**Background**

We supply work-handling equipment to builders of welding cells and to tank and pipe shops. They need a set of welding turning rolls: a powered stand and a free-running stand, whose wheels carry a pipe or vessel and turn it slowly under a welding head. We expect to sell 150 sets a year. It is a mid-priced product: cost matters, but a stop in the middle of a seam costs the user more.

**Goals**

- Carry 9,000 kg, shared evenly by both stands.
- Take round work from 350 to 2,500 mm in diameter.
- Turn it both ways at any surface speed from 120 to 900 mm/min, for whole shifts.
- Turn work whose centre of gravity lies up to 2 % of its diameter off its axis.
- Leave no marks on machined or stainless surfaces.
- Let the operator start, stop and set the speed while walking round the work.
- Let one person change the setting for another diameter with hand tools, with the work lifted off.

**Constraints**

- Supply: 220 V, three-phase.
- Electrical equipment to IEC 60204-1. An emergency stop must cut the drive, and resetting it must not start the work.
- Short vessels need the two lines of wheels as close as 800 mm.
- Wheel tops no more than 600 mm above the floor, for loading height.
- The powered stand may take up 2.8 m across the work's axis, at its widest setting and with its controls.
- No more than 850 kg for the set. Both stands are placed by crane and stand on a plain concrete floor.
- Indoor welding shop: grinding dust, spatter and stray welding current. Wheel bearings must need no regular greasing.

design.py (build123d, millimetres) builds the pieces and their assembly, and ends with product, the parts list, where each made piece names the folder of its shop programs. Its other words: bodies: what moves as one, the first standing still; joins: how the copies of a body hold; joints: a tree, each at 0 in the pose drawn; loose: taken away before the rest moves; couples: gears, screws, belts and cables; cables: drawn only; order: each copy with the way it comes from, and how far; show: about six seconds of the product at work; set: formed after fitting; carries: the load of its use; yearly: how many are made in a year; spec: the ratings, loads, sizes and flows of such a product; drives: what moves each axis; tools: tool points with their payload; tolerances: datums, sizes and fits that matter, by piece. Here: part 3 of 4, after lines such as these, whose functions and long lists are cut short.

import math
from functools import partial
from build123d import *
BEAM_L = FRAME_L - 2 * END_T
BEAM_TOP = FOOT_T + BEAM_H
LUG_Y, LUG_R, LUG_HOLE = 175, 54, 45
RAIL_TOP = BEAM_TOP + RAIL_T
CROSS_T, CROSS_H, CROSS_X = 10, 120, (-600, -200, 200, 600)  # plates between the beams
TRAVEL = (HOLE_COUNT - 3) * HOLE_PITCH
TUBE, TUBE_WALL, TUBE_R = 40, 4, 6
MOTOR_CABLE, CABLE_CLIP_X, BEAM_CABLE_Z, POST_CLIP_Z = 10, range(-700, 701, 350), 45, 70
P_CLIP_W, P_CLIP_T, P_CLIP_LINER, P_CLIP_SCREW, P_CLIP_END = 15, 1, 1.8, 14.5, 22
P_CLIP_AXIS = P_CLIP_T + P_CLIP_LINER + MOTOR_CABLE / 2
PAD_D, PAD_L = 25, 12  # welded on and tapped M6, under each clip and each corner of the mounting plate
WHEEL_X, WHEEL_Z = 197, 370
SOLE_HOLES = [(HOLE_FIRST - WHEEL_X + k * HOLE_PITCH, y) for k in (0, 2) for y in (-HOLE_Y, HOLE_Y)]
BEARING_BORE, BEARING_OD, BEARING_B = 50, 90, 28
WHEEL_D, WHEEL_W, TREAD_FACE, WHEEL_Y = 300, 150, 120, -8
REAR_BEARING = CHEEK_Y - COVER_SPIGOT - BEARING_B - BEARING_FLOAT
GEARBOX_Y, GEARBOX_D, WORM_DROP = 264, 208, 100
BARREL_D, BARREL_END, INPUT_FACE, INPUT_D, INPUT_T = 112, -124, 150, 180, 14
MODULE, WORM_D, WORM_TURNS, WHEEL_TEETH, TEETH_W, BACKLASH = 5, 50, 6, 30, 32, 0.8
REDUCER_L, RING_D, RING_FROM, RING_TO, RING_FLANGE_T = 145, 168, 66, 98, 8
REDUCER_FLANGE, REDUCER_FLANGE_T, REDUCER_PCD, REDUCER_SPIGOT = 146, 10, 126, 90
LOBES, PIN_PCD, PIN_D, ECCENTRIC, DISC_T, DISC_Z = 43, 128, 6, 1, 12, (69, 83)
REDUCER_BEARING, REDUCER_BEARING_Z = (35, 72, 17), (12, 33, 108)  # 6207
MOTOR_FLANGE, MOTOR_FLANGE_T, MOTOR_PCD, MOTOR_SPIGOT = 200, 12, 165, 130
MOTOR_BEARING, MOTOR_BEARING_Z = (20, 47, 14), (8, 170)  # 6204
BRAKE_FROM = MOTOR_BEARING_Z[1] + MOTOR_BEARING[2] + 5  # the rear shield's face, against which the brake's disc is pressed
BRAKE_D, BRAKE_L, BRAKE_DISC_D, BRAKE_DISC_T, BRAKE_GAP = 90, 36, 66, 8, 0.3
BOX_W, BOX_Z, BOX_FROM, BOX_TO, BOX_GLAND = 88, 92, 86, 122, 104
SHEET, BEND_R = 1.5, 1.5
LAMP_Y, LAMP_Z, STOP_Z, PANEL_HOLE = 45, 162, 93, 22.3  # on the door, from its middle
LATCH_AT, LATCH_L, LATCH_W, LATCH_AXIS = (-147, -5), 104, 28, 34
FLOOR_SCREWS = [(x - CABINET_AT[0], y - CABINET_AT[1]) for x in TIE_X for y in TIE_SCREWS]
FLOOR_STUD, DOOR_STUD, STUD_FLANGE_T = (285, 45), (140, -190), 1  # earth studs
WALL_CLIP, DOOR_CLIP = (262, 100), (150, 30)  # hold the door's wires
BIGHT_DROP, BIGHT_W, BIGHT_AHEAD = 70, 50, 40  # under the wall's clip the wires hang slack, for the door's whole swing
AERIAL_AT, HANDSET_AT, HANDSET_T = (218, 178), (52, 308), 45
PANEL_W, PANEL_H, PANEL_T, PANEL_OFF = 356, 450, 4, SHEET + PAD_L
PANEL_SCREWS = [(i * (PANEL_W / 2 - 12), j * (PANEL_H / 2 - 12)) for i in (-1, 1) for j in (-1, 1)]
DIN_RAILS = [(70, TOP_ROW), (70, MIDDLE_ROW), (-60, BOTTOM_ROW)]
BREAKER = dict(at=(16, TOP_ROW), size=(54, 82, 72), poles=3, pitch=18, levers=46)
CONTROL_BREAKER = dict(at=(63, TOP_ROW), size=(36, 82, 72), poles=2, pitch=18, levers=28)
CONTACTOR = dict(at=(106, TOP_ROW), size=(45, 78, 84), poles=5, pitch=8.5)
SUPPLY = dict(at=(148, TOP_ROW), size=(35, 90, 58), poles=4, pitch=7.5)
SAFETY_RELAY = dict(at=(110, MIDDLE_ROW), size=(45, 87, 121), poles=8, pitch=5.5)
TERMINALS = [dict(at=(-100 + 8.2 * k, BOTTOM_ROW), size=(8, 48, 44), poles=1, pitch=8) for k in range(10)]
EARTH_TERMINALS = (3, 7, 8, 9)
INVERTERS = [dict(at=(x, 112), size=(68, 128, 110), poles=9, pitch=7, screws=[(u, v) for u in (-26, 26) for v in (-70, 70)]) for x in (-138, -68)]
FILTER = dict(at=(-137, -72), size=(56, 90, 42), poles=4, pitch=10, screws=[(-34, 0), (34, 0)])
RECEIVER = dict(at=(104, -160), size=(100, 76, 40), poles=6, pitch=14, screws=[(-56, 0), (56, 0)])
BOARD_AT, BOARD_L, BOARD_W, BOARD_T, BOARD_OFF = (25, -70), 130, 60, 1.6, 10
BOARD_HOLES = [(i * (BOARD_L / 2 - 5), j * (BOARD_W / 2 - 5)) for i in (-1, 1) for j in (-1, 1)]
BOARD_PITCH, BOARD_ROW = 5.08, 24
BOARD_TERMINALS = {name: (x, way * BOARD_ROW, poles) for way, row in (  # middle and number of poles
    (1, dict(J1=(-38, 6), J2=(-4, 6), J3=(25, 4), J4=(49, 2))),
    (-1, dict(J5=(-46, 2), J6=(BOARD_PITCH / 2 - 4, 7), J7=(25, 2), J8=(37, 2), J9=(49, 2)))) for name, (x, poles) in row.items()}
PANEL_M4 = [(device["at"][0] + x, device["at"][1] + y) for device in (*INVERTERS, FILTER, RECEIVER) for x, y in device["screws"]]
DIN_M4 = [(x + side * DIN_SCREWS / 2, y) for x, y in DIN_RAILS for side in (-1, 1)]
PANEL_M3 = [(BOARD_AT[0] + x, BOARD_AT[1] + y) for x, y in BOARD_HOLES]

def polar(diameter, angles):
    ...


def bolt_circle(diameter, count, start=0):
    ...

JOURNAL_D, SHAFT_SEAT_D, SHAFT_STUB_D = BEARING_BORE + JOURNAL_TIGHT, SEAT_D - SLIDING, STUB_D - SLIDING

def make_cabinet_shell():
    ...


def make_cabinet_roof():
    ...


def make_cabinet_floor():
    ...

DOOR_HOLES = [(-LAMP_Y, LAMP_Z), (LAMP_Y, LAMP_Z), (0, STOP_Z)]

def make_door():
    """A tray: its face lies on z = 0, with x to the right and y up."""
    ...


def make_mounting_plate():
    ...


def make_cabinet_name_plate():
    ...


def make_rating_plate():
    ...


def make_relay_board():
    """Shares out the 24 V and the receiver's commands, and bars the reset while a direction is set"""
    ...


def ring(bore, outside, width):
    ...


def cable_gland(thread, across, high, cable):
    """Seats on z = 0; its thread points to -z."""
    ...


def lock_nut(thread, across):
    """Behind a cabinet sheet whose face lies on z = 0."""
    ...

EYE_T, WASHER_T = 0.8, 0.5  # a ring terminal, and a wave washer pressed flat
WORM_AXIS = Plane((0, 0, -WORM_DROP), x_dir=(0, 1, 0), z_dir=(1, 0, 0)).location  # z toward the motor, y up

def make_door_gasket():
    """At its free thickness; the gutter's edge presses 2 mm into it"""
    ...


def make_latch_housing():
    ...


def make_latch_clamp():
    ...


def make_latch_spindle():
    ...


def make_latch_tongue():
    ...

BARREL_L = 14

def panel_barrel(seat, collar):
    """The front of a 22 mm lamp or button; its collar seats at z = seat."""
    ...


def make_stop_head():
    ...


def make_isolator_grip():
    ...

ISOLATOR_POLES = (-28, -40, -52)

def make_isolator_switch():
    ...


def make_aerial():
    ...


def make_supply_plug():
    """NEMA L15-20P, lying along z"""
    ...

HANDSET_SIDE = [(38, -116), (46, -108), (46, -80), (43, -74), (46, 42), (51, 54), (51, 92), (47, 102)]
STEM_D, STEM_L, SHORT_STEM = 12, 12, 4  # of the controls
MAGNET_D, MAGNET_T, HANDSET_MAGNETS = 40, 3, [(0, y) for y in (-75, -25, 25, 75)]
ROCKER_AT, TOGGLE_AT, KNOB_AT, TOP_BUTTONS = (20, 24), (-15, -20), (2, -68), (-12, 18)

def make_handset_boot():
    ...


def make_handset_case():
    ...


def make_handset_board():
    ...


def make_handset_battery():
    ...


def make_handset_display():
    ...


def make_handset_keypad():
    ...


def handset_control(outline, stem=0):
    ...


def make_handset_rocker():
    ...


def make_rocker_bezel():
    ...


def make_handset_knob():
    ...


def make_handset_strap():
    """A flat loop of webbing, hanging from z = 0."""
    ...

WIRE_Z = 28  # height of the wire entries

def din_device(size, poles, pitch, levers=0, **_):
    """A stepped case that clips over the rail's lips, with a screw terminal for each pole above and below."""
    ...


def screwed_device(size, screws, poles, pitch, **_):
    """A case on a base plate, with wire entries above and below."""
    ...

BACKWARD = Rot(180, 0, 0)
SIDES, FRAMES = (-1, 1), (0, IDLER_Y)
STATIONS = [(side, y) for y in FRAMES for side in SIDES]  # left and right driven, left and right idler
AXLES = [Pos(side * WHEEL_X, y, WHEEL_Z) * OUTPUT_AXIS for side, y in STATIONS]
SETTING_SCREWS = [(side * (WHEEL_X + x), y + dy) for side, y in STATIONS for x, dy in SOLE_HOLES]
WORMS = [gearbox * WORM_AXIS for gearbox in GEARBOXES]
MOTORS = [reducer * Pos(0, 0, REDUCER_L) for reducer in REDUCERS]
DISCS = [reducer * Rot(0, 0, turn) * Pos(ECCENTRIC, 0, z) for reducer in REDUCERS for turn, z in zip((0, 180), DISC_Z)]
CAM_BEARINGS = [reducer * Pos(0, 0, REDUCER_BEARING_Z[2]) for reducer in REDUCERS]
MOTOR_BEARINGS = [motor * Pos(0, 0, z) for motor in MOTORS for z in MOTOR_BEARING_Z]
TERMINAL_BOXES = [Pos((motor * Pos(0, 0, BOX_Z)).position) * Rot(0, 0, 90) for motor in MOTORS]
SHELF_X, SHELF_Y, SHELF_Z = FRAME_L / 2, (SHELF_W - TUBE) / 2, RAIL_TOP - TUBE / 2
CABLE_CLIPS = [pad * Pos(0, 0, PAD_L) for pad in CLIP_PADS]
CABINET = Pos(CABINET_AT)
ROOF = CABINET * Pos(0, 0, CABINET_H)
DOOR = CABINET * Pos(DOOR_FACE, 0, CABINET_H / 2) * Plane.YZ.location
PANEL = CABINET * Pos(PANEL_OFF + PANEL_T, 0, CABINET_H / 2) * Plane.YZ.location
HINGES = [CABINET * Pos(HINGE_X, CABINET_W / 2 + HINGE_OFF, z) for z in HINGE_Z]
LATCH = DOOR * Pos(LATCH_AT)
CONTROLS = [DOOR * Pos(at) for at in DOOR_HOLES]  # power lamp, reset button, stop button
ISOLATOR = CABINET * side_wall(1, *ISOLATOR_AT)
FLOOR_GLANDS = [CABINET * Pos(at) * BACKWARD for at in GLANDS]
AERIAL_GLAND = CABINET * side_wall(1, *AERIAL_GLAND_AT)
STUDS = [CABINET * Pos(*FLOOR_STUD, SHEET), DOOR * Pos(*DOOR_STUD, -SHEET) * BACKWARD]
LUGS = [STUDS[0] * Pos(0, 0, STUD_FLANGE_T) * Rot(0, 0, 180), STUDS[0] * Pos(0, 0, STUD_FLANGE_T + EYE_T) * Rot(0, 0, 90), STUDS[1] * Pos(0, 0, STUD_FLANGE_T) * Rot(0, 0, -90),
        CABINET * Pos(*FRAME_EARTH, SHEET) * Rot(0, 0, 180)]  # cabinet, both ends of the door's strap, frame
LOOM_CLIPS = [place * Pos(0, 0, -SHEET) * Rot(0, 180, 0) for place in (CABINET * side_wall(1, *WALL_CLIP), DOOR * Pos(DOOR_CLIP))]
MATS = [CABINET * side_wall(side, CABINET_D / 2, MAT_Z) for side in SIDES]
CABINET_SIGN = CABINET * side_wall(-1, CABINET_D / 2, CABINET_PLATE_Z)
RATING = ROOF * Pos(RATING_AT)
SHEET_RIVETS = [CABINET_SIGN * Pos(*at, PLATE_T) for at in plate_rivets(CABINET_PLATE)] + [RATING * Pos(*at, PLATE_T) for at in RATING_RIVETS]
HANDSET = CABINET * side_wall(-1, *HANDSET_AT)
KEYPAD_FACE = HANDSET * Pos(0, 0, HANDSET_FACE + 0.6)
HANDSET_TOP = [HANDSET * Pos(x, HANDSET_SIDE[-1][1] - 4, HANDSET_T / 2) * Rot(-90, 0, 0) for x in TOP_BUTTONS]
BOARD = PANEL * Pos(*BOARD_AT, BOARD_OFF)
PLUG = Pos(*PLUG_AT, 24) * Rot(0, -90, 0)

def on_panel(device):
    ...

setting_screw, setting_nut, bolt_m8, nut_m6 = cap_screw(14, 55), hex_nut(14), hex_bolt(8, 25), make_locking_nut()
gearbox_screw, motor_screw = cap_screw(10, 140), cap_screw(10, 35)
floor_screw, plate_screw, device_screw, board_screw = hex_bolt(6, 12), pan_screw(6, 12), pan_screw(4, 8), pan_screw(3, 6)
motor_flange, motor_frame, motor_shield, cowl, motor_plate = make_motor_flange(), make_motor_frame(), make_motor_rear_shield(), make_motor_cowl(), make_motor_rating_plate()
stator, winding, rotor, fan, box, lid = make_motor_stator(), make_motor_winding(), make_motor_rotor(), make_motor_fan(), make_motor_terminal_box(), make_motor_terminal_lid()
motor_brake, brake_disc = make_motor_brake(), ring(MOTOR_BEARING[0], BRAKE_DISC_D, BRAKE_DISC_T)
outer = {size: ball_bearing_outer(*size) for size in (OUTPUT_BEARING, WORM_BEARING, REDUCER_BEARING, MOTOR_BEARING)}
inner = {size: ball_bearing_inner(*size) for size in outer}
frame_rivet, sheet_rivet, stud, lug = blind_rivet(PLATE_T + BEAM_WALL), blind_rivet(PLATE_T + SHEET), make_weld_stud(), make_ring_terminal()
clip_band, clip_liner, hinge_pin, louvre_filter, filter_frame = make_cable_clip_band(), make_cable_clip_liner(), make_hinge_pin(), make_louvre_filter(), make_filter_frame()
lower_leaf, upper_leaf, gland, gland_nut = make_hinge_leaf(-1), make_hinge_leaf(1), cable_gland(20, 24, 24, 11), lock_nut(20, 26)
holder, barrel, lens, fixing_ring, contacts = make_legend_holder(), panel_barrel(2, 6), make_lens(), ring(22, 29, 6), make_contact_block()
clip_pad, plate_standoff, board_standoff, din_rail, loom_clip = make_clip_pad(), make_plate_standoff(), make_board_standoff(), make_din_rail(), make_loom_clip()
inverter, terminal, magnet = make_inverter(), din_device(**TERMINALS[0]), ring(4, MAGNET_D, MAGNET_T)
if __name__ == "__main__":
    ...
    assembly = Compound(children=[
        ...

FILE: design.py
        *[place * outer[REDUCER_BEARING] for place in CAM_BEARINGS],  # Eccentric bearing outer ring
        *[place * inner[REDUCER_BEARING] for place in CAM_BEARINGS],  # Eccentric bearing inner ring

        *[place * Pos(*at, MOTOR_FLANGE_T) * motor_screw for place in MOTORS for at in bolt_circle(MOTOR_PCD, 4, 45)],  # Motor screw
        *[place * motor_flange for place in MOTORS],  # Motor flange
        *[place * motor_frame for place in MOTORS],  # Motor frame
        *[place * motor_shield for place in MOTORS],  # Motor rear shield
        *[place * cowl for place in MOTORS],  # Motor cowl
        *[place * motor_plate for place in MOTORS],  # Motor rating plate
        *[place * stator for place in MOTORS],  # Motor stator
        *[place * winding for place in MOTORS],  # Motor winding
        *[place * box for place in TERMINAL_BOXES],  # Motor terminal box
        *[place * lid for place in TERMINAL_BOXES],  # Motor terminal lid
        *[place * rotor for place in MOTORS],  # Motor rotor
        *[place * fan for place in MOTORS],  # Motor fan
        *[place * motor_brake for place in MOTORS],  # Motor brake
        *[place * Pos(0, 0, BRAKE_FROM + BRAKE_GAP) * brake_disc for place in MOTORS],  # Motor brake disc
        *[place * outer[MOTOR_BEARING] for place in MOTOR_BEARINGS],  # Motor bearing outer ring
        *[place * inner[MOTOR_BEARING] for place in MOTOR_BEARINGS],  # Motor bearing inner ring

        CABINET * make_cabinet_floor(),  # Cabinet floor-1
        CABINET * make_cabinet_shell(),  # Cabinet shell-1
        ROOF * make_cabinet_roof(),  # Cabinet roof-1
        *[CABINET * Pos(*at, SHEET) * floor_screw for at in FLOOR_SCREWS],  # Cabinet bolt
        CABINET_SIGN * make_cabinet_name_plate(),  # Cabinet name plate-1
        RATING * make_rating_plate(),  # Rating plate-1
        *[place * sheet_rivet for place in SHEET_RIVETS],  # Blind rivet
        *[place * gland for place in FLOOR_GLANDS],  # Cable gland
        *[place * gland_nut for place in FLOOR_GLANDS],  # Gland nut
        AERIAL_GLAND * cable_gland(12, 15, 18, 3.5),  # Aerial gland-1
        AERIAL_GLAND * lock_nut(12, 17),  # Aerial gland nut-1
        ROOF * Pos(AERIAL_AT) * make_aerial(),  # Aerial-1
        ISOLATOR * make_isolator_grip(),  # Isolator grip-1
        ISOLATOR * Pos(0, 0, -SHEET) * BACKWARD * fixing_ring,  # Isolator nut-1
        ISOLATOR * make_isolator_switch(),  # Isolator switch-1
        *[place * stud for place in STUDS],  # Earth stud
        *[place * lug for place in LUGS],  # Earth lug
        *[place * Pos(0, 0, EYE_T) * nut_m6 for place in LUGS[1:3]],  # Earth nut
        LUGS[3] * Pos(0, 0, EYE_T) * ring(6.4, 12, WASHER_T),  # Earth washer-1
        LUGS[3] * Pos(0, 0, EYE_T + WASHER_T) * floor_screw,  # Earth bolt-1
        *[place * loom_clip for place in LOOM_CLIPS],  # Loom clip
        *[place * louvre_filter for place in MATS],  # Louvre filter
        *[place * filter_frame for place in MATS],  # Filter frame
        PLUG * make_supply_plug(),  # Supply plug-1

        DOOR * make_door(),  # Door-1
        DOOR * make_door_gasket(),  # Door gasket-1
        *[place * lower_leaf for place in HINGES],  # Hinge pin leaf
        *[place * upper_leaf for place in HINGES],  # Hinge door leaf
        *[place * hinge_pin for place in HINGES],  # Hinge pin
        LATCH * make_latch_housing(),  # Latch housing-1
        LATCH * make_latch_clamp(),  # Latch clamp-1
        LATCH * Pos(0, LATCH_AXIS) * make_latch_spindle(),  # Latch spindle-1
        LATCH * Pos(0, LATCH_AXIS) * make_latch_tongue(),  # Latch tongue-1
        *[place * holder for place in CONTROLS[:2]],  # Legend holder
        CONTROLS[0] * barrel,  # Power lamp body-1
        CONTROLS[0] * lens,  # Power lamp lens-1
        CONTROLS[0] * Pos(0, 0, -SHEET) * BACKWARD * fixing_ring,  # Power lamp nut-1
        CONTROLS[0] * contacts,  # Power lamp block-1
        CONTROLS[1] * barrel,  # Reset button body-1
        CONTROLS[1] * lens,  # Reset button lens-1
        CONTROLS[1] * Pos(0, 0, -SHEET) * BACKWARD * fixing_ring,  # Reset button nut-1
        CONTROLS[1] * contacts,  # Reset button contacts-1
        CONTROLS[2] * ring(PANEL_HOLE, 66, 1),  # Stop button disc-1
        CONTROLS[2] * panel_barrel(1, 8),  # Stop button body-1
        CONTROLS[2] * make_stop_head(),  # Stop button head-1
        CONTROLS[2] * Pos(0, 0, -SHEET) * BACKWARD * fixing_ring,  # Stop button nut-1
        CONTROLS[2] * contacts,  # Stop button contacts-1

        *[PANEL * Pos(*at, -PANEL_T - PAD_L) * plate_standoff for at in PANEL_SCREWS],  # Plate standoff
        PANEL * make_mounting_plate(),  # Mounting plate-1
        *[PANEL * Pos(at) * plate_screw for at in PANEL_SCREWS],  # Plate screw
        *[PANEL * Pos(at) * din_rail for at in DIN_RAILS],  # DIN rail
        *[PANEL * Pos(*at, z) * device_screw for holes, z in ((DIN_M4, 1), (PANEL_M4, 2)) for at in holes],  # Device screw
        on_panel(BREAKER) * din_device(**BREAKER),  # Main breaker-1
        on_panel(CONTROL_BREAKER) * din_device(**CONTROL_BREAKER),  # Control breaker-1
        on_panel(CONTACTOR) * din_device(**CONTACTOR),  # Contactor-1
        on_panel(SUPPLY) * din_device(**SUPPLY),  # Power supply-1
        on_panel(SAFETY_RELAY) * din_device(**SAFETY_RELAY),  # Safety relay-1
        *[on_panel(device) * terminal for k, device in enumerate(TERMINALS) if k not in EARTH_TERMINALS],  # Motor terminal
        *[on_panel(TERMINALS[k]) * terminal for k in EARTH_TERMINALS],  # Earth terminal
        *[on_panel(device) * inverter for device in INVERTERS],  # Inverter
        on_panel(FILTER) * screwed_device(**FILTER),  # Mains filter-1
        on_panel(RECEIVER) * screwed_device(**RECEIVER),  # Radio receiver-1
        *[PANEL * Pos(at) * board_standoff for at in PANEL_M3],  # Board standoff
        BOARD * make_relay_board(),  # Relay board-1
        *[BOARD * Pos(*at, BOARD_T) * board_screw for at in BOARD_HOLES],  # Board screw

        HANDSET * make_handset_boot(),  # Handset boot-1
        HANDSET * make_handset_case(),  # Handset case-1
        *[HANDSET * Pos(at) * magnet for at in HANDSET_MAGNETS],  # Handset magnet
        HANDSET * make_handset_board(),  # Handset board-1
        HANDSET * make_handset_battery(),  # Handset battery-1
        HANDSET * make_handset_display(),  # Handset display-1
        HANDSET * make_handset_keypad(),  # Handset keypad-1
        KEYPAD_FACE * Pos(KNOB_AT) * make_handset_knob(),  # Handset knob-1
        KEYPAD_FACE * Pos(*KNOB_AT, 16) * handset_control([(26, 0), (26, 0.6), (24, 1)]),  # Handset knob cap-1
        KEYPAD_FACE * Pos(ROCKER_AT) * make_rocker_bezel(),  # Handset rocker bezel-1
        KEYPAD_FACE * Pos(*ROCKER_AT, 7) * make_handset_rocker(),  # Handset rocker-1
        KEYPAD_FACE * Pos(TOGGLE_AT) * handset_control([(22, 0), (22, 5), (13, 7), (9, 12), (6, 22), (4, 23)], STEM_L),  # Handset toggle-1
        HANDSET_TOP[0] * handset_control([(15, 0), (15, 9), (13, 11)], SHORT_STEM),  # Handset start button-1
        HANDSET_TOP[1] * handset_control([(13, 0), (13, 9), (19, 10), (19, 15), (16, 17)], SHORT_STEM),  # Handset stop button-1
        HANDSET * Pos(0, HANDSET_SIDE[0][1], HANDSET_T / 2) * Rot(-90, 0, 0) * make_handset_strap(),  # Handset strap-1
    ])



FRAME, SWING = "powered frame", "door"
NAMES = ("left driven", "right driven", "left idler", "right idler")
PHASES, EARTH = ("brown rubber", "black rubber", "grey rubber"), "#8fbf26 rubber"
PAIR = ("red rubber", "blue rubber")
POWER_WIRE, CONTROL_WIRE, SIGNAL_LEAD = 3, 2, 4  # 1.5 mm2, 0.5 mm2, and up to seven cores of 0.14 mm2; the motor cables' cores, 1 mm2 and for the brake 0.75 mm2, are drawn like the first two
ABOVE, BELOW = 1, -1
PHASE_ORDER = ((0, 2, 1), (0, 1, 2))  # the motors face opposite ways: two phases of the left one are crossed, so that both wheels turn alike


def at(place, *point):
    return (place * Pos(*point)).position


def cable(d, finish, *runs):
    """Straights with rounded corners; each run is a body and its corners, and the cable hangs free between two runs."""
    through = []
    for body, corners in runs:
        ways = [(b - a).normalized() for a, b in zip(corners, corners[1:])]
        points = [(corners[0], ways[0])]
        for k, corner in enumerate(corners[1:-1]):
            reach = min(3.6 * d, 0.48 * (corner - corners[k]).length, 0.48 * (corners[k + 2] - corner).length)
            points += [(corner - ways[k] * reach, ways[k]), (corner + ways[k + 1] * reach, ways[k + 1])]
        through += [[body, [round(v, 2) for v in point], [round(v, 3) for v in way]] for point, way in points + [(corners[-1], ways[-1])]]
    return {"d": d, "finish": finish, "through": through}


def entry(device, pole, way):
    """Where a wire ends in a terminal on the mounting plate."""
    x, y = device["at"]
    return x + (pole - (device["poles"] - 1) / 2) * device["pitch"], y + way * (device["size"][1] / 2 - 5), WIRE_Z


def board_entry(name, pole=None):
    """Poles count from the left; a lead of several cores is drawn to the middle of its block"""
    x, y, poles = BOARD_TERMINALS[name]
    aside = 0 if pole is None else (pole - (poles - 1) / 2) * BOARD_PITCH
    return BOARD_AT[0] + x + aside, BOARD_AT[1] + y + math.copysign(4, y), BOARD_OFF + BOARD_T + 4


def lanes(start, end, *turns):
    """Corners on the mounting plate: from the start along y, x, y ... to each of the turns, then across and into the end."""
    corners, (x, y, z) = [start], start
    for k, turn in enumerate(turns):
        x, y = (turn, y) if k % 2 else (x, turn)
        corners.append((x, y, z))
    return [at(PANEL, *corner) for corner in corners + [(end[0], y, end[2])] * bool(turns) + [end]]


def link(d, finish, start, end, *turns):
    return cable(d, finish, (FRAME, lanes(start, end, *turns)))


def sheath_end(gland, k=None):
    """Just inside a gland, where a cable's cores part."""
    return at(FLOOR_GLANDS[gland], *((0, 0) if k is None else polar(5, [45 + 90 * k])[0]), -12)


def core_to_terminal(gland, k, terminal, finish):
    x, y, z = entry(TERMINALS[terminal], 0, BELOW)
    start, turn = sheath_end(gland, k), at(PANEL, x, y - 24, z)
    return cable(POWER_WIRE, finish, (FRAME, [start, Vector(start.X, start.Y, turn.Z), Vector(start.X, turn.Y, turn.Z), turn, at(PANEL, x, y, z)]))

def motor_cable(n):
    """It hangs in a bight under its motor, long enough for the bracket's whole travel; from the first clip on it is fixed to the frame."""
    box, gland, low = TERMINAL_BOXES[n], sheath_end(n), 20
    x, clip = box.position.X, at(CABLE_CLIPS[-n], -P_CLIP_SCREW, 0, P_CLIP_AXIS)
    hanging = [at(box, 4, 0, BOX_GLAND), at(box, 125, 0, BOX_GLAND), Vector(x, GEARBOX_Y + 125, low), Vector(x, GEARBOX_Y + 50, low)]
    if n == 0:  # along the rear beam, round the lifting lug, and under the shelf's brace
        middle, end, past = x - TRAVEL / 2, BEAM_L / 2 - 45, LUG_Y + LUG_R + MOTOR_CABLE
        fixed = [(middle, past, clip.Z), (middle, clip.Y, clip.Z), (end, clip.Y, clip.Z), (end, past, clip.Z), (gland.X, past, clip.Z), (gland.X, gland.Y, clip.Z)]
    else:  # up the shelf's post, and under its arm
        high = SHELF_Z - TUBE
        fixed = [(clip.X, clip.Y + 90, low), (clip.X, clip.Y, low), (clip.X, clip.Y, high), (gland.X, clip.Y, high), (gland.X, gland.Y, high)]
    return cable(MOTOR_CABLE, "black rubber", (NAMES[n] + " bracket", hanging), (FRAME, [*map(Vector, fixed), gland]))


def supply_wires():
    gland, plug = sheath_end(2), at(PLUG, 0, 0, 20)
    wires = [cable(10.5, "black rubber", (FRAME, [plug, Vector(gland.X, plug.Y, plug.Z), Vector(gland.X, plug.Y - 150, 6), Vector(gland.X, gland.Y, 6), gland])),
             core_to_terminal(2, 3, 8, EARTH)]
    for k, (finish, z) in enumerate(zip(PHASES, ISOLATOR_POLES)):
        start, below, above = sheath_end(2, k), at(ISOLATOR, 0, -17, z), at(ISOLATOR, 0, 17, z)
        wires.append(cable(POWER_WIRE, finish, (FRAME, [start, start + (0, 0, 120), below - (0, 0, 60), below])))
        end = at(PANEL, *entry(BREAKER, k, ABOVE))
        top = end.Z + 30 + 4 * k
        wires.append(cable(POWER_WIRE, finish, (FRAME, [above, Vector(above.X, above.Y, top), Vector(end.X, above.Y, top), Vector(end.X, end.Y, top), end])))
    return wires


def power_wires():
    wires = []
    for k, finish in enumerate(PHASES):
        wires.append(link(POWER_WIRE, finish, entry(BREAKER, k, BELOW), entry(CONTACTOR, k, BELOW), 96 - 4 * k))
        wires.append(link(POWER_WIRE, finish, entry(CONTACTOR, k, ABOVE), entry(FILTER, k, BELOW), 210 + 4 * k, -176 - 4 * k, -135 - 4 * k))
        for n, inverter in enumerate(INVERTERS):
            wires.append(link(POWER_WIRE, finish, entry(FILTER, k, ABOVE), entry(inverter, k, BELOW), 12 - 18 * n - 4 * k))
            wires.append(link(POWER_WIRE, finish, entry(inverter, 4 + k, BELOW), entry(TERMINALS[4 * n + PHASE_ORDER[n][k]], 0, ABOVE), *[22 + 4 * k] * (n == 0)))
    return wires + [core_to_terminal(n, k, 4 * n + k, finish) for n in (0, 1) for k, finish in enumerate((*PHASES, EARTH))]


def brake_wires():
    """Each brake takes two phases from its inverter's supply terminals, one of them through the inverter's brake relay; both ends of that contact are drawn at pole 7."""
    wires = [link(CONTROL_WIRE, PHASES[0], entry(inverter, 0, BELOW), entry(inverter, 7, BELOW), 42) for inverter in INVERTERS]
    for n, inverter in enumerate(INVERTERS):
        for k, (pole, finish) in enumerate(((7, PHASES[0]), (2, PHASES[2]))):
            start, (x, y, z) = sheath_end(n, 2 * k + 0.5), entry(inverter, pole, BELOW)
            lane, over = -106.5, z + 5 + 2.2 * (2 * n + k)  # up between the mains filter and the first terminal, over the other wires
            low = at(PANEL, lane, -215, over)
            wires.append(cable(CONTROL_WIRE, finish, (FRAME, [start, Vector(start.X, start.Y, low.Z), Vector(start.X, low.Y, low.Z), low,
                                                              at(PANEL, lane, 40, over), at(PANEL, x, 40, over), at(PANEL, x, 40, z), at(PANEL, x, y, z)])))
    return wires


def earth_wires():
    """The supply's earth goes straight on to the cabinet's stud; the rail joins its terminal to those of filter, inverters, frame and motors."""
    cabinet, floor, door, frame = (at(lug, 14, 0, 2.6) for lug in LUGS)
    x, y, z = entry(TERMINALS[8], 0, ABOVE)
    riser, spare = at(PANEL, x + 45, y + 28, z + 8), at(PANEL, *entry(TERMINALS[9], 0, BELOW))
    return [cable(2.8, EARTH, (FRAME, [at(PANEL, x, y, z), at(PANEL, x, y + 28, z), riser, Vector(riser.X, riser.Y, cabinet.Z + 4), cabinet - (60, 0, 0), cabinet])),
            cable(2.8, EARTH, (FRAME, [floor, floor + (0, 50, 0), floor + (0, 50, 170)]), (SWING, [door + (-30, 0, 170), door + (-30, 0, 80), door + (0, 0, 40), door])),
            cable(2.8, EARTH, (FRAME, [spare, Vector(spare.X, spare.Y, frame.Z + 4), frame - (60, 0, 0), frame])),
            link(POWER_WIRE, EARTH, entry(TERMINALS[9], 0, ABOVE), entry(FILTER, 3, BELOW), -136),
            *[link(POWER_WIRE, EARTH, entry(TERMINALS[4 * n + 3], 0, ABOVE), entry(inverter, 3, BELOW), 18) for n, inverter in enumerate(INVERTERS)]]


def control_wires():
    """The 24 V, and the leads from the receiver to the relay board and on to each inverter."""
    wires = [link(SIGNAL_LEAD, "grey rubber", entry(RECEIVER, 0, ABOVE), board_entry("J6"), -112),
             *[link(SIGNAL_LEAD, "grey rubber", entry(inverter, 8, BELOW), board_entry(f"J{n + 1}"), 34 + 5 * n) for n, inverter in enumerate(INVERTERS)]]
    for k, finish in enumerate(PAIR):
        wires += [link(CONTROL_WIRE, PHASES[k], entry(BREAKER, k, BELOW), entry(CONTROL_BREAKER, k, BELOW), 102 - 2.2 * k),
                  link(CONTROL_WIRE, PHASES[k], entry(CONTROL_BREAKER, k, ABOVE), entry(SUPPLY, k, ABOVE), 205 + 2 * k),
                  link(CONTROL_WIRE, finish, entry(SUPPLY, k, BELOW), board_entry("J5", k), -108 - 2.2 * k)]
    return wires


def safety_wires():
    relay, (plus, minus) = partial(entry, SAFETY_RELAY), PAIR
    return [
        # A1 through the trip contacts, A2, and the fault lamp's contact 41-42
        *[link(CONTROL_WIRE, minus if k == 1 else plus, relay(k, BELOW), board_entry("J3", k), -25 - 2.2 * k) for k in range(4)],
        # 13-14 feeds the contactor's coil
        link(CONTROL_WIRE, plus, entry(SUPPLY, 2, BELOW), relay(6, ABOVE), 86),
        link(CONTROL_WIRE, plus, relay(4, ABOVE), entry(CONTACTOR, 3, BELOW)),
        link(CONTROL_WIRE, minus, entry(CONTACTOR, 4, BELOW), entry(SUPPLY, 3, BELOW), 96),
        # 23-24 and 33-34 each close the safe torque off input of one inverter
        *[link(CONTROL_WIRE, PAIR[k % 2], relay(k, ABOVE), entry(INVERTERS[k // 2], 7 + k % 2, ABOVE), 76 + 2.2 * k, -28 + 2.2 * k, 196 + 2.2 * k) for k in range(4)],
        # The reset loop: S33, the contactor's mirror contact, the board's relay and the reset button, S34
        link(CONTROL_WIRE, plus, relay(5, ABOVE), entry(CONTACTOR, 3, ABOVE), 80, 170, 201),
        link(CONTROL_WIRE, plus, entry(CONTACTOR, 4, ABOVE), board_entry("J4", 0), 198, 173, -27),
        link(CONTROL_WIRE, plus, relay(7, ABOVE), board_entry("J4", 1), 76, 148, -30)]


def door_wires():
    """Power lamp, fault lamp and reset button from the board, and the stop button's two channels straight from the safety relay; the loom hangs in a bight, and twists as it rises along the hinge."""
    blocks = (("J7", (1, 0), 0, BELOW), ("J8", (0, 1), 1, BELOW), ("J9", (0, 1), 1, ABOVE))  # the poles of the red wire and the blue one; J7 has its plus on the right
    pairs = [([board_entry(name, k) for k in poles], control, way) for name, poles, control, way in blocks]
    pairs += [([entry(SAFETY_RELAY, pole + k, BELOW) for k in (0, 1)], 2, way) for pole, way in ((4, BELOW), (6, ABOVE))]
    wires = []
    for n, (starts, control, way) in enumerate(pairs):
        for k, finish in enumerate(PAIR):
            (x, y, z), across, high = starts[k], 2.2 * n - 4.4, 3.9 + 2.2 * k  # its place in the clips
            lane, (wall, door) = -111 - 2.2 * n, [partial(at, clip, across) for clip in LOOM_CLIPS]
            corner = at(PANEL, 0, lane, z)
            foot = Vector(wall(0, high).X, wall(0, high).Y, corner.Z)
            low, inner = 2.2 * k - BIGHT_DROP, BIGHT_W - 2.2 * k
            bight = [wall(low, high), wall(low, inner), wall(0, inner) + (BIGHT_AHEAD, 0, 0)]
            fixed = [at(PANEL, x, y, z), at(PANEL, x, lane, z), Vector(corner.X, foot.Y, corner.Z), foot, *bight]
            end_x, end_y = DOOR_HOLES[control][0] + 12 * k - 6, DOOR_HOLES[control][1] + 14 * way
            turn = end_y + way * (20 + 2.2 * k)
            swinging = [door(-60, high + 34), door(-18, high), door(turn - DOOR_CLIP[1], high), at(DOOR, 90, turn, -38), at(DOOR, end_x, turn, -38), at(DOOR, end_x, end_y, -38)]
            wires.append(cable(CONTROL_WIRE, finish, (FRAME, fixed), (SWING, swinging)))
    return wires


def aerial_lead():
    start, outside, inside = at(ROOF, AERIAL_AT[0], AERIAL_AT[1] + 16, 2.5), at(AERIAL_GLAND, 0, 0, 36), at(AERIAL_GLAND, 0, 0, -24)
    end = at(PANEL, *entry(RECEIVER, 5, ABOVE))
    return cable(2.8, "black rubber", (FRAME, [start, Vector(start.X, outside.Y, start.Z), outside, inside, Vector(end.X, inside.Y, inside.Z),
                                               Vector(end.X, inside.Y, end.Z + 22), end + (0, 0, 22), end]))


# ---------------------------------------------------------------- product

STEEL, SHEET_STEEL, ALUMINIUM = "mild steel S235", "steel DC01", "aluminium 5052-H32"
BLUE, REDUCER_BLUE, MOTOR_BLUE = "#27508f paint", "#22559f paint", "#1743ad paint"
ORANGE, GREY = "#f26a35 paint", "#d5d5d8 paint"
GEARBOX = "worm gearbox size 100, 30:1, hollow shaft 45, 800 N m"
REDUCER = "cycloidal reducer 43:1, input IEC 80 B5, 160 N m"
MOTOR = "IEC induction motor 80 B5, 0.55 kW, 1400 rpm, 220 V, with spring-applied brake 5 N m and rectifier for 220 V"
WHEEL_BEARING = "sealed spherical roller bearing BS2-2210-2RS, 50 x 90 x 28"
BUSH = "bonded rubber bush 16 x 50 x 44 for a torque arm"
RADIO = "radio handset with magnet holder"
HINGE, LOCK = "flag hinge 50 x 44 with a headed drive-in pin and a stop at 120 degrees, welded", "flush quarter-turn cabinet latch 28 x 104"
LAMP, RESET = "signal lamp 22 mm, LED, 24 V, white", "lit push button 22 mm, LED, 24 V, yellow, 1 NO"
STOP, MAIN_SWITCH = "emergency stop button for a 22 mm hole, mushroom 40 mm, latching, 2 NC", "isolator switch 16 A, 3-pole, plate 48 x 48"
BIG_GLAND, SMALL_GLAND = "nylon cable gland M20 x 1.5 with lock nut", "nylon cable gland M12 x 1.5 with lock nut"
UP, DOWN, FRONT, REAR, LEFT, RIGHT = [0, 0, 1], [0, 0, -1], [0, -1, 0], [0, 1, 0], [-1, 0, 0], [1, 0, 0]


def made(name, material, finish, **more):
    return {name: {"folder": name.lower().replace(" ", "_"), "material": material, "finish": finish, **more}}


def bought(sold_as, *parts):
    """Each part is its name, material, finish, grams and any threads."""
    return {name: {"bought": sold_as, "material": material, "finish": finish, "grams": grams, **({"threads": threads} if threads else {})}
            for name, material, finish, grams, *threads in parts}


def thread(male, d, pitch, z0, z1, place=Pos()):
    return {"male": male, "d": d, "pitch": pitch, "from": [round(v, 3) for v in at(place, 0, 0, z0)], "to": [round(v, 3) for v in at(place, 0, 0, z1)]}


def bearing_rings(name, outer_grams, inner_grams):
    return (name + " outer ring", "bearing steel 100Cr6", "steel", outer_grams), (name + " inner ring", "bearing steel 100Cr6", "steel", inner_grams)


def panel_parts(name, rear, finish="black plastic"):
    return ((name + " body", "PA6", finish, 12, thread(True, 22, 1.5, -BARREL_L, -0.5)), (name + " nut", "PA6", "grey plastic", 3, thread(False, 22, 1.5, 0, 6)),
            (f"{name} {rear}", "PA6", "dark grey plastic", 30))


def share(n, *names, each=1):
    """The copies that belong to the n-th frame, bracket or drive."""
    return [f"{name}-{n * each + k + 1}" for name in names for k in range(each)]


def first(*names):
    return share(0, *names)


def put(way, travel, copies):
    return {"put": copies, "from": way, "travel": travel}


def one_by_one(way, travel, copies):
    return [put(way, travel, [copy]) for copy in copies]


def joined(how, copy, others):
    return [[copy, other, how] for other in others]


def shaft_of(n):
    return f"Drive shaft-{n + 1}" if n < 2 else f"Idler shaft-{n - 1}"


def covers_of(n):
    """The front cover and the rear one, each with its washers and bolts."""
    rear = (f"Drive cover-{n + 1}", n + 6) if n < 2 else (f"Bearing cover-{n + 3}", n + 2)
    return [([cover], share(k, "Cover washer", each=4), share(k, "Cover bolt", each=4)) for cover, k in ((f"Bearing cover-{n + 1}", n), rear)]


def bush_of(n):
    return share(n, "Arm bush shell", "Arm bush rubber", "Arm bush sleeve")


def frame_copies(n):
    return share(n, "Beam", "Rail", "End plate", "End foot", each=2) + share(n, "Deck", "Middle foot") + share(n, "Cross plate", each=len(CROSS_X))


def drive_units(n):
    """Gearbox, reducer and motor: the copies of each that stand still, and those that turn with wheel, worm and rotor."""
    return (
        dict(fixed=share(n, "Gearbox case", "Gearbox end cap", "Gearbox breather", "Worm shaft seal") + share(n, "Gearbox cover", "Output shaft seal", "Output bearing outer ring", "Worm bearing outer ring", each=2),
             wheel=share(n, "Worm wheel hub", "Worm wheel rim") + share(n, "Output bearing inner ring", each=2), worm=share(n, "Worm") + share(n, "Worm bearing inner ring", each=2)),
        dict(fixed=share(n, "Reducer housing", "Reducer pin ring", "Reducer input flange", "Eccentric bearing outer ring") + share(n, "Carrier bearing outer ring", each=2),
             worm=share(n, "Reducer carrier") + share(n, "Carrier bearing inner ring", each=2), rotor=share(n, "Reducer eccentric", "Eccentric bearing inner ring"), discs=share(n, "Cycloid disc", each=2)),
        dict(fixed=share(n, "Motor flange", "Motor frame", "Motor rear shield", "Motor cowl", "Motor rating plate", "Motor stator", "Motor winding", "Motor terminal box", "Motor terminal lid", "Motor brake") + share(n, "Motor bearing outer ring", each=2),
             rotor=share(n, "Motor rotor", "Motor fan", "Motor brake disc") + share(n, "Motor bearing inner ring", each=2)))


def station_bodies(n):
    name = NAMES[n]
    bracket = share(n, "Sole", "Front cheek", "Rear cheek", "Back plate", "Front boss", "Rear boss") + share(n, "Wheel bearing outer ring", each=2)
    bracket += [copy for cover in covers_of(n) for copies in cover for copy in copies]
    wheel = [shaft_of(n)] + share(n, "Wheel core", "Tread", "Wheel key", "Spacer") + share(n, "Wheel bearing inner ring", "Circlip", each=2)
    bodies = {name + " bracket": bracket, name + " wheel": wheel}
    for k in range(4 * n + 1, 4 * n + 5):
        bodies |= {f"screw {k}": [f"Setting screw-{k}", f"Setting washer-{k}"], f"nut {k}": [f"Setting nut-{k}"]}
    if n < 2:
        turning = lambda part: [copy for unit in drive_units(n) for copy in unit.get(part, [])]
        bracket += share(n, "Torque post", "Torque arm", "Arm bolt") + bush_of(n) + share(n, "Gearbox screw", "Reducer bolt", "Motor screw", each=4) + turning("fixed")
        wheel += share(n, "Gearbox key", "Gearbox circlip") + turning("wheel")
        bodies |= {name + " worm": turning("worm"), name + " rotor": turning("rotor")} | {f"{name} disc {k + 1}": [disc] for k, disc in enumerate(turning("discs"))}
    return bodies


SCREW_LIFT = 40  # clear of the rail
NUT_TURNS = 32


def unbolted(n):
    return {f"{part} {k}": value for part, value in (("nut", 360 * NUT_TURNS), ("screw", SCREW_LIFT)) for k in range(4 * n + 1, 4 * n + 5)}


def hinge(name, on, place, axis, **more):
    return {"name": name, "type": "hinge", "on": on, "moves": name, "at": [round(v, 3) for v in place.position], "axis": axis, **more}


def station_joints(n):
    """Unbolted, a bracket only rests in its track, and is levered along with a pinch bar in the rear rail's holes; it can be bolted down at each HOLE_PITCH of its travel.
    Before its screws are tightened it is levered outward against them, as the load will push it; that squares the wheel's axis."""
    name, (side, y), bracket = NAMES[n], STATIONS[n], NAMES[n] + " bracket"
    joints = [{"name": bracket, "type": "slide", "on": FRAME if n < 2 else "idler frame", "moves": bracket, "at": [side * WHEEL_X, y, RAIL_TOP], "axis": [side, 0, 0],
               "range": [0, TRAVEL], "after": unbolted(n), "lifts_off": True},
              hinge(name + " wheel", bracket, AXLES[n], REAR)]
    for k in range(4 * n + 1, 4 * n + 5):
        place = [*SETTING_SCREWS[k - 1], BEAM_TOP]
        joints += [{"name": f"screw {k}", "type": "slide", "on": bracket, "moves": f"screw {k}", "at": place, "axis": UP, "range": [0, SCREW_LIFT], "after": {f"nut {k}": 360 * NUT_TURNS}, "comes_out": True, "holds_by": "hand"},
                   {"name": f"nut {k}", "type": "screw", "on": f"screw {k}", "moves": f"nut {k}", "at": place, "axis": DOWN, "pitch": 2, "range": [0, 360 * NUT_TURNS], "comes_out": True}]
    if n < 2:
        joints += [hinge(name + " worm", bracket, WORMS[n], RIGHT), hinge(name + " rotor", bracket, MOTORS[n], RIGHT)]
        joints += [hinge(f"{name} disc {k + 1}", name + " rotor", DISCS[2 * n + k], RIGHT) for k in (0, 1)]
    return joints


def drive_couples(n):
    """Counted back from the wheel; the power runs the other way, from the rotor."""
    name, (worm, rim, cam, carrier) = NAMES[n], share(n, "Worm", "Worm wheel rim", "Reducer eccentric", "Reducer carrier")
    return [{"follows": name + " worm", "drive": name + " wheel", "ratio": WHEEL_TEETH, "between": [worm, rim], "unit": True},
            {"follows": name + " rotor", "drive": name + " worm", "ratio": -LOBES, "between": [cam, carrier], "unit": True},
            *[{"follows": f"{name} disc {k + 1}", "drive": name + " rotor", "ratio": -(LOBES + 1) / LOBES, "between": [disc, cam], "unit": True}
              for k, disc in enumerate(share(n, "Cycloid disc", each=2))]]


def frame_joins(n):
    joins = []
    for beam, rail, foot, plate in zip(*[share(n, name, each=2) for name in ("Beam", "Rail", "End foot", "End plate")]):
        joins += joined("weld", beam, [rail] + share(n, "End plate", "End foot", each=2) + share(n, "Middle foot", "Deck") + share(n, "Cross plate", each=len(CROSS_X)))
        joins += joined("weld", plate, [foot] + share(n, "Rail", each=2)) + joined("weld", rail, share(n, "Deck"))
    return joins


def shelf_joins(n):
    post, arm, cap, brace = share(n, "Shelf post", "Shelf arm", "Shelf cap", "Shelf brace")
    return joined("weld", post, ["End plate-2", arm, brace]) + joined("weld", arm, ["End plate-2", cap, brace] + share(0, "Shelf tie", each=2))


def station_joins(n):
    joins = joined("overmould", *share(n, "Tread"), share(n, "Wheel core")) + joined("press", shaft_of(n), share(n, "Wheel bearing inner ring", each=2))
    for cheek_copy, boss in zip(share(n, "Front cheek", "Rear cheek"), share(n, "Front boss", "Rear boss")):
        joins += joined("weld", cheek_copy, [boss] + share(n, "Sole", "Back plate"))
    joins += [[clip, shaft_of(n), "snap"] for clip in share(n, "Circlip", each=2)]
    if n < 2:
        joins += [[*share(n, "Torque post", "Rear cheek"), "weld"], [*share(n, "Arm bush shell", "Torque arm"), "press"], [*share(n, "Gearbox circlip", "Drive shaft"), "snap"]]
    return joins


RAIL_DEVICES = [first("Main breaker", "Control breaker", "Contactor", "Power supply"), first("Safety relay"), share(0, "Motor terminal", each=6) + share(0, "Earth terminal", each=4)]
HANDSET_PARTS = first(*["Handset " + part for part in ("boot", "case", "board", "battery", "display", "keypad", "knob", "knob cap", "rocker bezel", "rocker", "toggle", "start button", "stop button", "strap")]) + share(0, "Handset magnet", each=4)
DOOR_FRONTS = [first("Power lamp body", "Power lamp lens"), first("Reset button body", "Reset button lens"), first("Stop button body", "Stop button head")]
DOOR_NUTS, DOOR_BLOCKS = first("Power lamp nut", "Reset button nut", "Stop button nut"), first("Power lamp block", "Reset button contacts", "Stop button contacts")
DOOR_BACKING = share(0, "Legend holder", each=2) + first("Stop button disc")


def frame_steps(n):
    return [{"put": share(n, "End foot", each=2) + share(n, "Middle foot")}, put(UP, 40, share(n, "Beam", each=2)), put(UP, 140, share(n, "Cross plate", each=len(CROSS_X))),
            put(UP, 170, share(n, "End plate", each=2)), put(UP, 30, share(n, "Deck")), put(UP, 30, share(n, "Rail", each=2))]


def station_steps(n):
    side, name = STATIONS[n][0], NAMES[n]
    cheeks = [put(UP, 30, share(n, "Front cheek", "Rear cheek"))]
    if n < 2:
        cheeks = [{"group": name + " cheek", "steps": [{"put": share(n, "Rear cheek")}, put(REAR, 80, share(n, "Torque post"))]}, put(UP, 30, [f"@{name} cheek"]), put(UP, 30, share(n, "Front cheek"))]
    steps = [{"put": share(n, "Sole")}, *cheeks, put([side, 0, 0], 30, share(n, "Back plate")),
             {"put": share(n, "Front boss"), "path": [[0, 60, 0], [0, 0, 200]]}, {"put": share(n, "Rear boss"), "path": [[0, -60, 0], [0, 0, 200]]},
             {"group": name + " wheel", "steps": [{"put": share(n, "Wheel core")}, {"put": share(n, "Tread"), "in_place": "poured"}]}, put(UP, 280, [f"@{name} wheel"]),
             {"group": name + " shaft", "steps": [{"put": [shaft_of(n)]}, put(UP, 20, share(n, "Wheel key"))]}, put(REAR, 320, [f"@{name} shaft"]), put(FRONT, 110, share(n, "Spacer"))]
    for k, (way, travel, cover) in enumerate(zip((FRONT, REAR), (110, 270 if n < 2 else 120), covers_of(n))):
        steps += [put(way, travel, copies) for copies in (share(2 * n + k, "Wheel bearing outer ring", "Wheel bearing inner ring"), share(2 * n + k, "Circlip"), *cover)]
    if n < 2:
        gearbox, reducer, motor = ([copy for copies in unit.values() for copy in copies] for unit in drive_units(n))
        steps += [{"group": name + " arm", "steps": [{"put": share(n, "Torque arm")}, put(REAR, 40, bush_of(n))]}, put(REAR, 180, [f"@{name} arm"]), put(REAR, 200, share(n, "Arm bolt")),
                  put(UP, 160, share(n, "Gearbox key")), put(REAR, 170, gearbox), put(REAR, 180, share(n, "Gearbox screw", each=4)), put(REAR, 40, share(n, "Gearbox circlip")),
                  put([side, 0, 0], 120, reducer),
                  {"put": share(n, "Reducer bolt", each=4)[:2], "path": [[side * 27, 0, 0], [0, 0, 260]]}, {"put": share(n, "Reducer bolt", each=4)[2:], "path": [[side * 27, 0, 0], [0, 0, -120]]},
                  put([side, 0, 0], 80, motor),
                  *[{"put": [screw], "path": [[side * 36, 0, 0], [0, side * x, y]]} for screw, (x, y) in zip(share(n, "Motor screw", each=4), bolt_circle(MOTOR_PCD, 4, 45))]]
    return [{"group": name, "steps": steps}, put(UP, 360, ["@" + name]), *[put(UP, 360, share(n, part, each=4)) for part in ("Setting washer", "Setting screw")],
            *[{"put": [nut], "path": [[0, 0, -30], [0, math.copysign(120, y), 0]]} for nut, (_, y) in zip(share(n, "Setting nut", each=4), SOLE_HOLES)]]


def cabinet_steps():
    return [
        {"group": "cabinet", "steps": [
            {"put": first("Cabinet shell")}, put(RIGHT, 340, share(0, "Plate standoff", each=4)), put(DOWN, 40, first("Cabinet floor")), put(UP, 30, first("Earth stud")), put(UP, 40, first("Cabinet roof")),
            put(REAR, 30, share(0, "Hinge pin leaf", each=2)), put(FRONT, 30, first("Cabinet name plate")), put(FRONT, 30, share(0, "Blind rivet", each=4)),
            put(UP, 30, first("Rating plate")), put(UP, 30, share(1, "Blind rivet", each=4))]},
        put(UP, 60, ["@cabinet"]), {"put": share(0, "Cabinet bolt", each=4), "path": [[0, 0, 40], [340, 0, 0]]},
        {"group": "switchgear", "steps": [
            {"put": first("Mounting plate")}, put(RIGHT, 30, share(0, "DIN rail", each=3) + share(0, "Inverter", each=2) + first("Mains filter", "Radio receiver")), put(RIGHT, 170, share(0, "Device screw", each=len(DIN_M4 + PANEL_M4))),
            put(RIGHT, 160, share(0, "Board standoff", each=4)), put(RIGHT, 160, first("Relay board")), put(RIGHT, 160, share(0, "Board screw", each=4)),
            *one_by_one(RIGHT, 160, sum(RAIL_DEVICES, []))]},
        *[{"put": share(n, "Louvre filter", "Filter frame"), "path": [[0, -40 * side, 0], [260, 0, 0]]} for n, side in enumerate(SIDES)],
        put(RIGHT, 340, ["@switchgear"]), put(RIGHT, 340, share(0, "Plate screw", each=4)),
        put(DOWN, 60, share(0, "Cable gland", each=3)), {"put": share(0, "Gland nut", each=3), "path": [[0, 0, 24], [260, 0, 0]]},
        put(REAR, 50, first("Aerial gland")), {"put": first("Aerial gland nut"), "path": [[0, -50, 0], [160, 0, 0]]},
        put(REAR, 50, first("Isolator grip")), *[{"put": [copy], "path": [[0, -40, 0], [100, 0, 0]]} for copy in first("Isolator nut", "Isolator switch", "Loom clip")],
        *[{"put": [copy], "path": [[0, 0, 30], [130, 0, 0]]} for copy in ("Earth lug-4", "Earth washer-1", "Earth bolt-1", "Earth lug-1", "Earth lug-2", "Earth nut-1")],
        {"group": "door", "steps": [
            {"put": first("Door")}, put(REAR, 30, share(0, "Hinge door leaf", each=2)), *one_by_one(LEFT, 40, ["Earth stud-2", "Door gasket-1", "Earth lug-3", "Earth nut-2", "Loom clip-2"]),
            put(RIGHT, 40, first("Latch housing", "Latch spindle")), *one_by_one(LEFT, 40, first("Latch clamp", "Latch tongue")),
            put(RIGHT, 20, DOOR_BACKING), *[put(RIGHT, 40, front) for front in DOOR_FRONTS], put(LEFT, 40, DOOR_NUTS), put(LEFT, 40, DOOR_BLOCKS)]},
        {"put": ["@door"], "path": [[0, 0, 15], [0, 14, 0], [90, 0, 0]]}, *[{"put": [pin], "path": [[0, 0, 55], [0, 40, 0]]} for pin in share(0, "Hinge pin", each=2)],
        put(UP, 30, first("Aerial")), put(FRONT, 40, HANDSET_PARTS), put(UP, 700, first("Supply plug"))]


def fit(d, z, size, ra=0.8, **more):
    return {"at": [-d / 2, 0, z], "size": size, "ra": ra, **more}


def fits(face, *features):
    """The first feature's axis is the second datum."""
    return {"general": "ISO 2768-mK", "datums": [face, features[0]["at"]], "features": list(features)}


SHAFT_SEATS = [(JOURNAL_D, REAR_BEARING + BEARING_B / 2), (SHAFT_SEAT_D, WHEEL_Y), (SHAFT_STUB_D, GEARBOX_Y)]


def for_all(values):
    return {joint: value for n in range(4) for joint, value in values(n).items()}


product = {
    "name": "Welding turning rolls, 9 t",
    "yearly": 150,
    "pieces": {
        **{key: piece for name in ("Beam", "End plate", "Cross plate", "End foot", "Middle foot", "Shelf post", "Shelf arm", "Shelf cap", "Shelf brace", "Shelf tie", "Sole",
                                   "Front cheek", "Rear cheek", "Back plate", "Front boss", "Rear boss", "Bearing cover", "Drive cover", "Torque post", "Torque arm", "Clip pad") for key, piece in made(name, STEEL, BLUE).items()},
        **made("Rail", STEEL, "steel"),
        **made("Deck", STEEL, ORANGE),
        **made("Wheel core", "cast iron", "#e0452e paint"),
        **made("Tread", "rubber", "#f5e23c plastic"),
        **made("Drive shaft", "alloy steel 42CrMo4", "steel"),
        **made("Idler shaft", "alloy steel 42CrMo4", "steel"),
        **made("Spacer", "steel C45", "steel"),
        **{key: piece for name in ("Cabinet shell", "Cabinet floor", "Cabinet roof", "Door") for key, piece in made(name, SHEET_STEEL, GREY).items()},
        **made("Plate standoff", STEEL, GREY),
        **made("Mounting plate", STEEL, "zinc steel"),
        **made("Frame name plate", ALUMINIUM, "#e8552d paint"),
        **made("Cabinet name plate", ALUMINIUM, "#e8552d paint"),
        **made("Rating plate", ALUMINIUM, "aluminium"),
        **made("Relay board", "FR4", "green plastic"),

        # The screws of covers, drives and cabinet are set with medium thread lock; the setting screws, which are undone to move a bracket, are not.
        "Setting screw": {"bought": "ISO4762 M14x55", "finish": "blackened steel"},
        "Setting washer": {"bought": "ISO7089 M14"},
        "Setting nut": {"bought": "ISO4032 M14"},
        "Cover bolt": {"bought": "ISO4017 M8x25", "finish": BLUE},
        "Arm bolt": {"bought": "ISO4017 M16x70"},
        "Gearbox screw": {"bought": "ISO4762 M10x140", "finish": "blackened steel"},
        "Reducer bolt": {"bought": "ISO4017 M8x25", "finish": REDUCER_BLUE},
        "Motor screw": {"bought": "ISO4762 M10x35", "finish": "blackened steel"},
        "Cabinet bolt": {"bought": "ISO4017 M6x12"},
        "Clip screw": {"bought": "ISO7045 M6x12"},
        "Plate screw": {"bought": "ISO7045 M6x12"},
        "Device screw": {"bought": "ISO7045 M4x8"},
        "Board screw": {"bought": "ISO7045 M3x6"},
        "Earth nut": {"bought": "ISO7040 M6"},
        "Earth bolt": {"bought": "ISO4017 M6x12"},
        "Earth washer": {"bought": "DIN137 M6"},
        "Long blind rivet": {"bought": "blind rivet ISO 15977, 4 x 12", "material": "aluminium", "finish": "aluminium", "grams": 0.9, "set": True},
        "Blind rivet": {"bought": "blind rivet ISO 15977, 4 x 6", "material": "aluminium", "finish": "aluminium", "grams": 0.6, "set": True},
        **bought("spring lock washer M8, DIN 127 B, 8.1 x 14.8 x 2", ("Cover washer", "zinc steel", BLUE, 1.6)),
        **bought("weld stud M6 x 12, ISO 13918 PT, steel 4.8, copper plated", ("Earth stud", STEEL, "copper", 2.3, thread(True, 6, 1, STUD_FLANGE_T, 12))),
        **bought("rubber-lined steel cable clip for 10 mm, 15 wide, with a 6.4 hole", ("Cable clip band", "zinc steel", "zinc steel", 9.3), ("Cable clip liner", "rubber EPDM", "black rubber", 1.5)),
        **bought("crimp ring terminal M6, 1.5-2.5 mm2", ("Earth lug", "copper", "tin", 1.2)),
        **bought("hexagon standoff M3 x 10, male and female", ("Board standoff", "brass", "brass", 2.2, thread(True, 3, 0.5, -6, 0), thread(False, 3, 0.5, BOARD_OFF - 6, BOARD_OFF))),

        **bought(WHEEL_BEARING, *bearing_rings("Wheel bearing", 300, 400)),
        **bought("shaft circlip DIN 471 50 x 2, groove 47 x 2.15", ("Circlip", "spring steel", "blackened steel", 10.3)),
        **bought("shaft circlip DIN 471 45 x 1.75, groove 42.5 x 1.85", ("Gearbox circlip", "spring steel", "blackened steel", 7.5)),
        **bought("parallel key DIN6885 A 18 x 11 x 110, steel C45", ("Wheel key", "steel C45", "steel", 165)),
        **bought("parallel key DIN6885 A 14 x 9 x 110, steel C45", ("Gearbox key", "steel C45", "steel", 106)),
        **bought(BUSH, ("Arm bush shell", STEEL, "zinc steel", 91), ("Arm bush rubber", "rubber NR", "black rubber", 36), ("Arm bush sleeve", STEEL, "zinc steel", 206)),

        **bought(GEARBOX,
                 ("Gearbox case", "cast iron", REDUCER_BLUE, 13800, *[thread(False, 8, 1.25, INPUT_FACE - INPUT_T, INPUT_FACE, WORM_AXIS * Pos(p)) for p in bolt_circle(REDUCER_PCD, 4, 45)]),
                 ("Gearbox cover", "cast iron", REDUCER_BLUE, 3080), ("Gearbox end cap", "cast iron", REDUCER_BLUE, 670), ("Gearbox breather", STEEL, REDUCER_BLUE, 30),
                 ("Output shaft seal", "rubber NBR", "black rubber", 42), ("Worm shaft seal", "rubber NBR", "black rubber", 21),
                 *bearing_rings("Output bearing", 200, 240), *bearing_rings("Worm bearing", 200, 220),
                 ("Worm wheel hub", "steel C45", "steel", 2870), ("Worm wheel rim", "phosphor bronze", "bronze", 2510), ("Worm", "case-hardening steel 16MnCr5", "steel", 3180)),
        **bought(REDUCER,
                 ("Reducer housing", "cast iron", REDUCER_BLUE, 3480), ("Reducer pin ring", "cast iron", REDUCER_BLUE, 1900),
                 ("Reducer input flange", "cast iron", REDUCER_BLUE, 4790, *[thread(False, 10, 1.5, REDUCER_L - 15, REDUCER_L, Pos(p)) for p in bolt_circle(MOTOR_PCD, 4, 45)]),
                 ("Cycloid disc", "bearing steel 100Cr6", "steel", 740), ("Reducer carrier", "steel C45", "steel", 1960), ("Reducer eccentric", "bearing steel 100Cr6", "steel", 620),
                 *bearing_rings("Carrier bearing", 140, 150), *bearing_rings("Eccentric bearing", 140, 150)),
        **bought(MOTOR,
                 ("Motor flange", "aluminium", MOTOR_BLUE, 1400), ("Motor frame", "aluminium", MOTOR_BLUE, 1700), ("Motor rear shield", "aluminium", MOTOR_BLUE, 310),
                 ("Motor cowl", SHEET_STEEL, MOTOR_BLUE, 695), ("Motor rating plate", "aluminium", "aluminium", 12), ("Motor stator", "electrical steel M400-50A", "dark grey steel", 2900),
                 ("Motor winding", "copper", "copper", 1050), ("Motor terminal box", "aluminium", MOTOR_BLUE, 210), ("Motor terminal lid", "aluminium", MOTOR_BLUE, 150),
                 ("Motor brake", STEEL, "dark grey steel", 1600), ("Motor brake disc", "aluminium", "aluminium", 67), ("Motor rotor", "steel C45", "steel", 2950), ("Motor fan", "PP", "white plastic", 65), *bearing_rings("Motor bearing", 52, 54)),

        **bought(HINGE, ("Hinge pin leaf", STEEL, GREY, 19), ("Hinge door leaf", STEEL, GREY, 16), ("Hinge pin", STEEL, "zinc steel", 13)),
        **bought("air filter mat G3 in a magnet frame, 140 x 165 x 8", ("Louvre filter", "foam", "black foam", 5), ("Filter frame", "ferrite magnet", "black plastic", 130)),
        **bought(LOCK, ("Latch housing", "zinc", "chrome", 130), ("Latch clamp", STEEL, "zinc steel", 29), ("Latch spindle", "zinc", "chrome", 24), ("Latch tongue", STEEL, "zinc steel", 22)),
        **bought("self-adhesive EPDM foam door gasket 12 x 6.5", ("Door gasket", "foam", "black foam", 22)),
        **bought("self-adhesive cable clip 11 x 6", ("Loom clip", "PA6", "white plastic", 2)),
        **bought("legend holder 30 x 52 for 22 mm controls", ("Legend holder", "PA6", "black plastic", 4)),
        **bought("yellow disc 66 mm for an emergency stop button", ("Stop button disc", "PC", "#e3c728 plastic", 4)),
        **bought(LAMP, *panel_parts("Power lamp", "block"), ("Power lamp lens", "PC", "white plastic", 4)),
        **bought(RESET, *panel_parts("Reset button", "contacts"), ("Reset button lens", "PC", "#d9cf35 plastic", 4)),
        **bought(STOP, *panel_parts("Stop button", "contacts", "#b02a2e plastic"), ("Stop button head", "PA6", "#c8383c plastic", 14)),
        **bought(MAIN_SWITCH, ("Isolator grip", "PA6", "black plastic", 30, thread(True, 22, 1.5, -BARREL_L, -0.5)), ("Isolator nut", "PA6", "grey plastic", 3, thread(False, 22, 1.5, 0, 6)),
                 ("Isolator switch", "PA6", "dark grey plastic", 110)),
        **bought(BIG_GLAND, ("Cable gland", "PA6", "black plastic", 13, thread(True, 20, 1.5, -8, 0)), ("Gland nut", "PA6", "black plastic", 2, thread(False, 20, 1.5, -SHEET - 5, -SHEET))),
        **bought(SMALL_GLAND, ("Aerial gland", "PA6", "black plastic", 4, thread(True, 12, 1.5, -8, 0)), ("Aerial gland nut", "PA6", "black plastic", 1, thread(False, 12, 1.5, -SHEET - 5, -SHEET))),
        **bought("whip aerial 433 MHz on a magnet base", ("Aerial", "stainless steel 304", "black paint", 45)),
        **bought("locking mains plug NEMA L15-20P, 250 V 20 A, three-phase", ("Supply plug", "PA6", "black plastic", 150)),
        **bought("DIN rail 35 x 7.5, 200 long", ("DIN rail", STEEL, "zinc steel", 72)),
        **bought("circuit breaker 3-pole C10, 240 V", ("Main breaker", "PA6", "white plastic", 340)),
        **bought("circuit breaker 2-pole C2, 240 V", ("Control breaker", "PA6", "white plastic", 225)),
        **bought("contactor 3-pole 12 A with 1 NC mirror contact, coil 24 V DC 5.4 W with suppressor", ("Contactor", "PA6", "dark grey plastic", 480)),
        **bought("DIN rail power supply 24 V 1.5 A 36 W, input 100-240 V", ("Power supply", "PC", "grey plastic", 120)),
        **bought("safety relay 24 V DC 2.5 W, two channels, monitored reset, 3 NO + 1 NC, rail mounted", ("Safety relay", "PA6", "yellow plastic", 300)),
        **bought("terminal block 6 mm2, 41 A", ("Motor terminal", "PA6", "grey plastic", 14)),
        **bought("earth terminal block 6 mm2", ("Earth terminal", "PA6", "#8fbf26 plastic", 22)),
        **bought("frequency inverter 0.55 kW, 220 V three-phase, 3.5 A, sensorless vector, safe torque off, fault relay and brake relay, with heat sink", ("Inverter", "PC-ABS V0", "dark grey plastic", 800)),
        **bought("mains filter three-phase 10 A, 250 V", ("Mains filter", "PA6", "grey plastic", 380)),
        **bought("radio receiver 433 MHz, 24 V 2 W, relay and 0-10 V outputs", ("Radio receiver", "ABS", "black plastic", 210)),
        **bought(RADIO,
                 ("Handset boot", "TPU", "#fa5a3c plastic", 190), ("Handset magnet", "neodymium magnet", "nickel", 28), ("Handset case", "ABS", "#3a3a44 plastic", 150), ("Handset board", "FR4", "green plastic", 70), ("Handset battery", STEEL, "zinc steel", 55),
                 ("Handset display", "glass", "#8a8a84 plastic", 3), ("Handset keypad", "PET", "#c9c7c9 plastic", 9), ("Handset knob", "ABS", "black plastic", 13), ("Handset knob cap", "aluminium", "aluminium", 1),
                 ("Handset rocker bezel", "PA6", "black plastic", 4), ("Handset rocker", "PC", "#c0202a plastic", 1), ("Handset toggle", "silicone", "black rubber", 4),
                 ("Handset start button", "PC", "#2f7fc8 plastic", 2), ("Handset stop button", "PC", "#e8403c plastic", 4), ("Handset strap", "fabric", "#b4b4bc plastic", 9)),
    },
    "bodies": {
        FRAME: [],
        "idler frame": frame_copies(1),
        **for_all(station_bodies),
        SWING: first("Door", "Door gasket", "Latch housing", "Latch clamp") + share(0, "Hinge door leaf", each=2) + ["Earth stud-2", "Earth lug-3", "Earth nut-2", "Loom clip-2"]
        + DOOR_BACKING + sum(DOOR_FRONTS, []) + DOOR_NUTS + DOOR_BLOCKS,
        "latch": first("Latch spindle", "Latch tongue"),
    },
    "joins": [
        # The welding jig pins both rails through a setting hole, so that their holes stand opposite each other.
        # Welds are MIG fillets, stitched along rails and deck, and dressed flush where the sole's tongue passes; their beads aren't drawn
        *[join for n in (0, 1) for join in frame_joins(n) + shelf_joins(n)],
        *[join for n in range(4) for join in station_joins(n)],
        *[[f"Clip pad-{k + 1}", tube, "weld"] for k, tube in enumerate(["Beam-2"] * len(CABLE_CLIP_X) + ["Shelf post-2"])],
        *joined("weld", "Cabinet shell-1", first("Cabinet floor", "Cabinet roof") + share(0, "Hinge pin leaf", each=2)),
        *joined("weld", "Door-1", share(0, "Hinge door leaf", each=2) + ["Earth stud-2"]),
        *joined("weld", "Cabinet shell-1", share(0, "Plate standoff", each=4)),
        *[[*share(n, "Hinge pin", "Hinge pin leaf"), "press"] for n in (0, 1)],
        ["Earth stud-1", "Cabinet floor-1", "weld"],
        *joined("glue", "Door-1", ["Door gasket-1", "Loom clip-2"]),
        ["Loom clip-1", "Cabinet shell-1", "glue"],
        *[[contacts, front[0], "snap"] for contacts, front in zip(DOOR_BLOCKS, DOOR_FRONTS)],
        ["Isolator switch-1", "Isolator grip-1", "snap"],
        *joined("press", "Handset case-1", first("Handset knob", "Handset rocker bezel", "Handset toggle", "Handset start button", "Handset stop button")),
        *joined("glue", "Handset case-1", first("Handset battery", "Handset display") + share(0, "Handset magnet", each=4)),
        ["Handset knob cap-1", "Handset knob-1", "glue"],
        ["Handset rocker-1", "Handset rocker bezel-1", "snap"],
        ["Aerial-1", "Cabinet roof-1", "magnet"],
        *joined("magnet", "Cabinet shell-1", share(0, "Handset magnet", each=4) + share(0, "Filter frame", each=2)),
        *[[device, f"DIN rail-{k + 1}", "snap"] for k, devices in enumerate(RAIL_DEVICES) for device in devices],
    ],
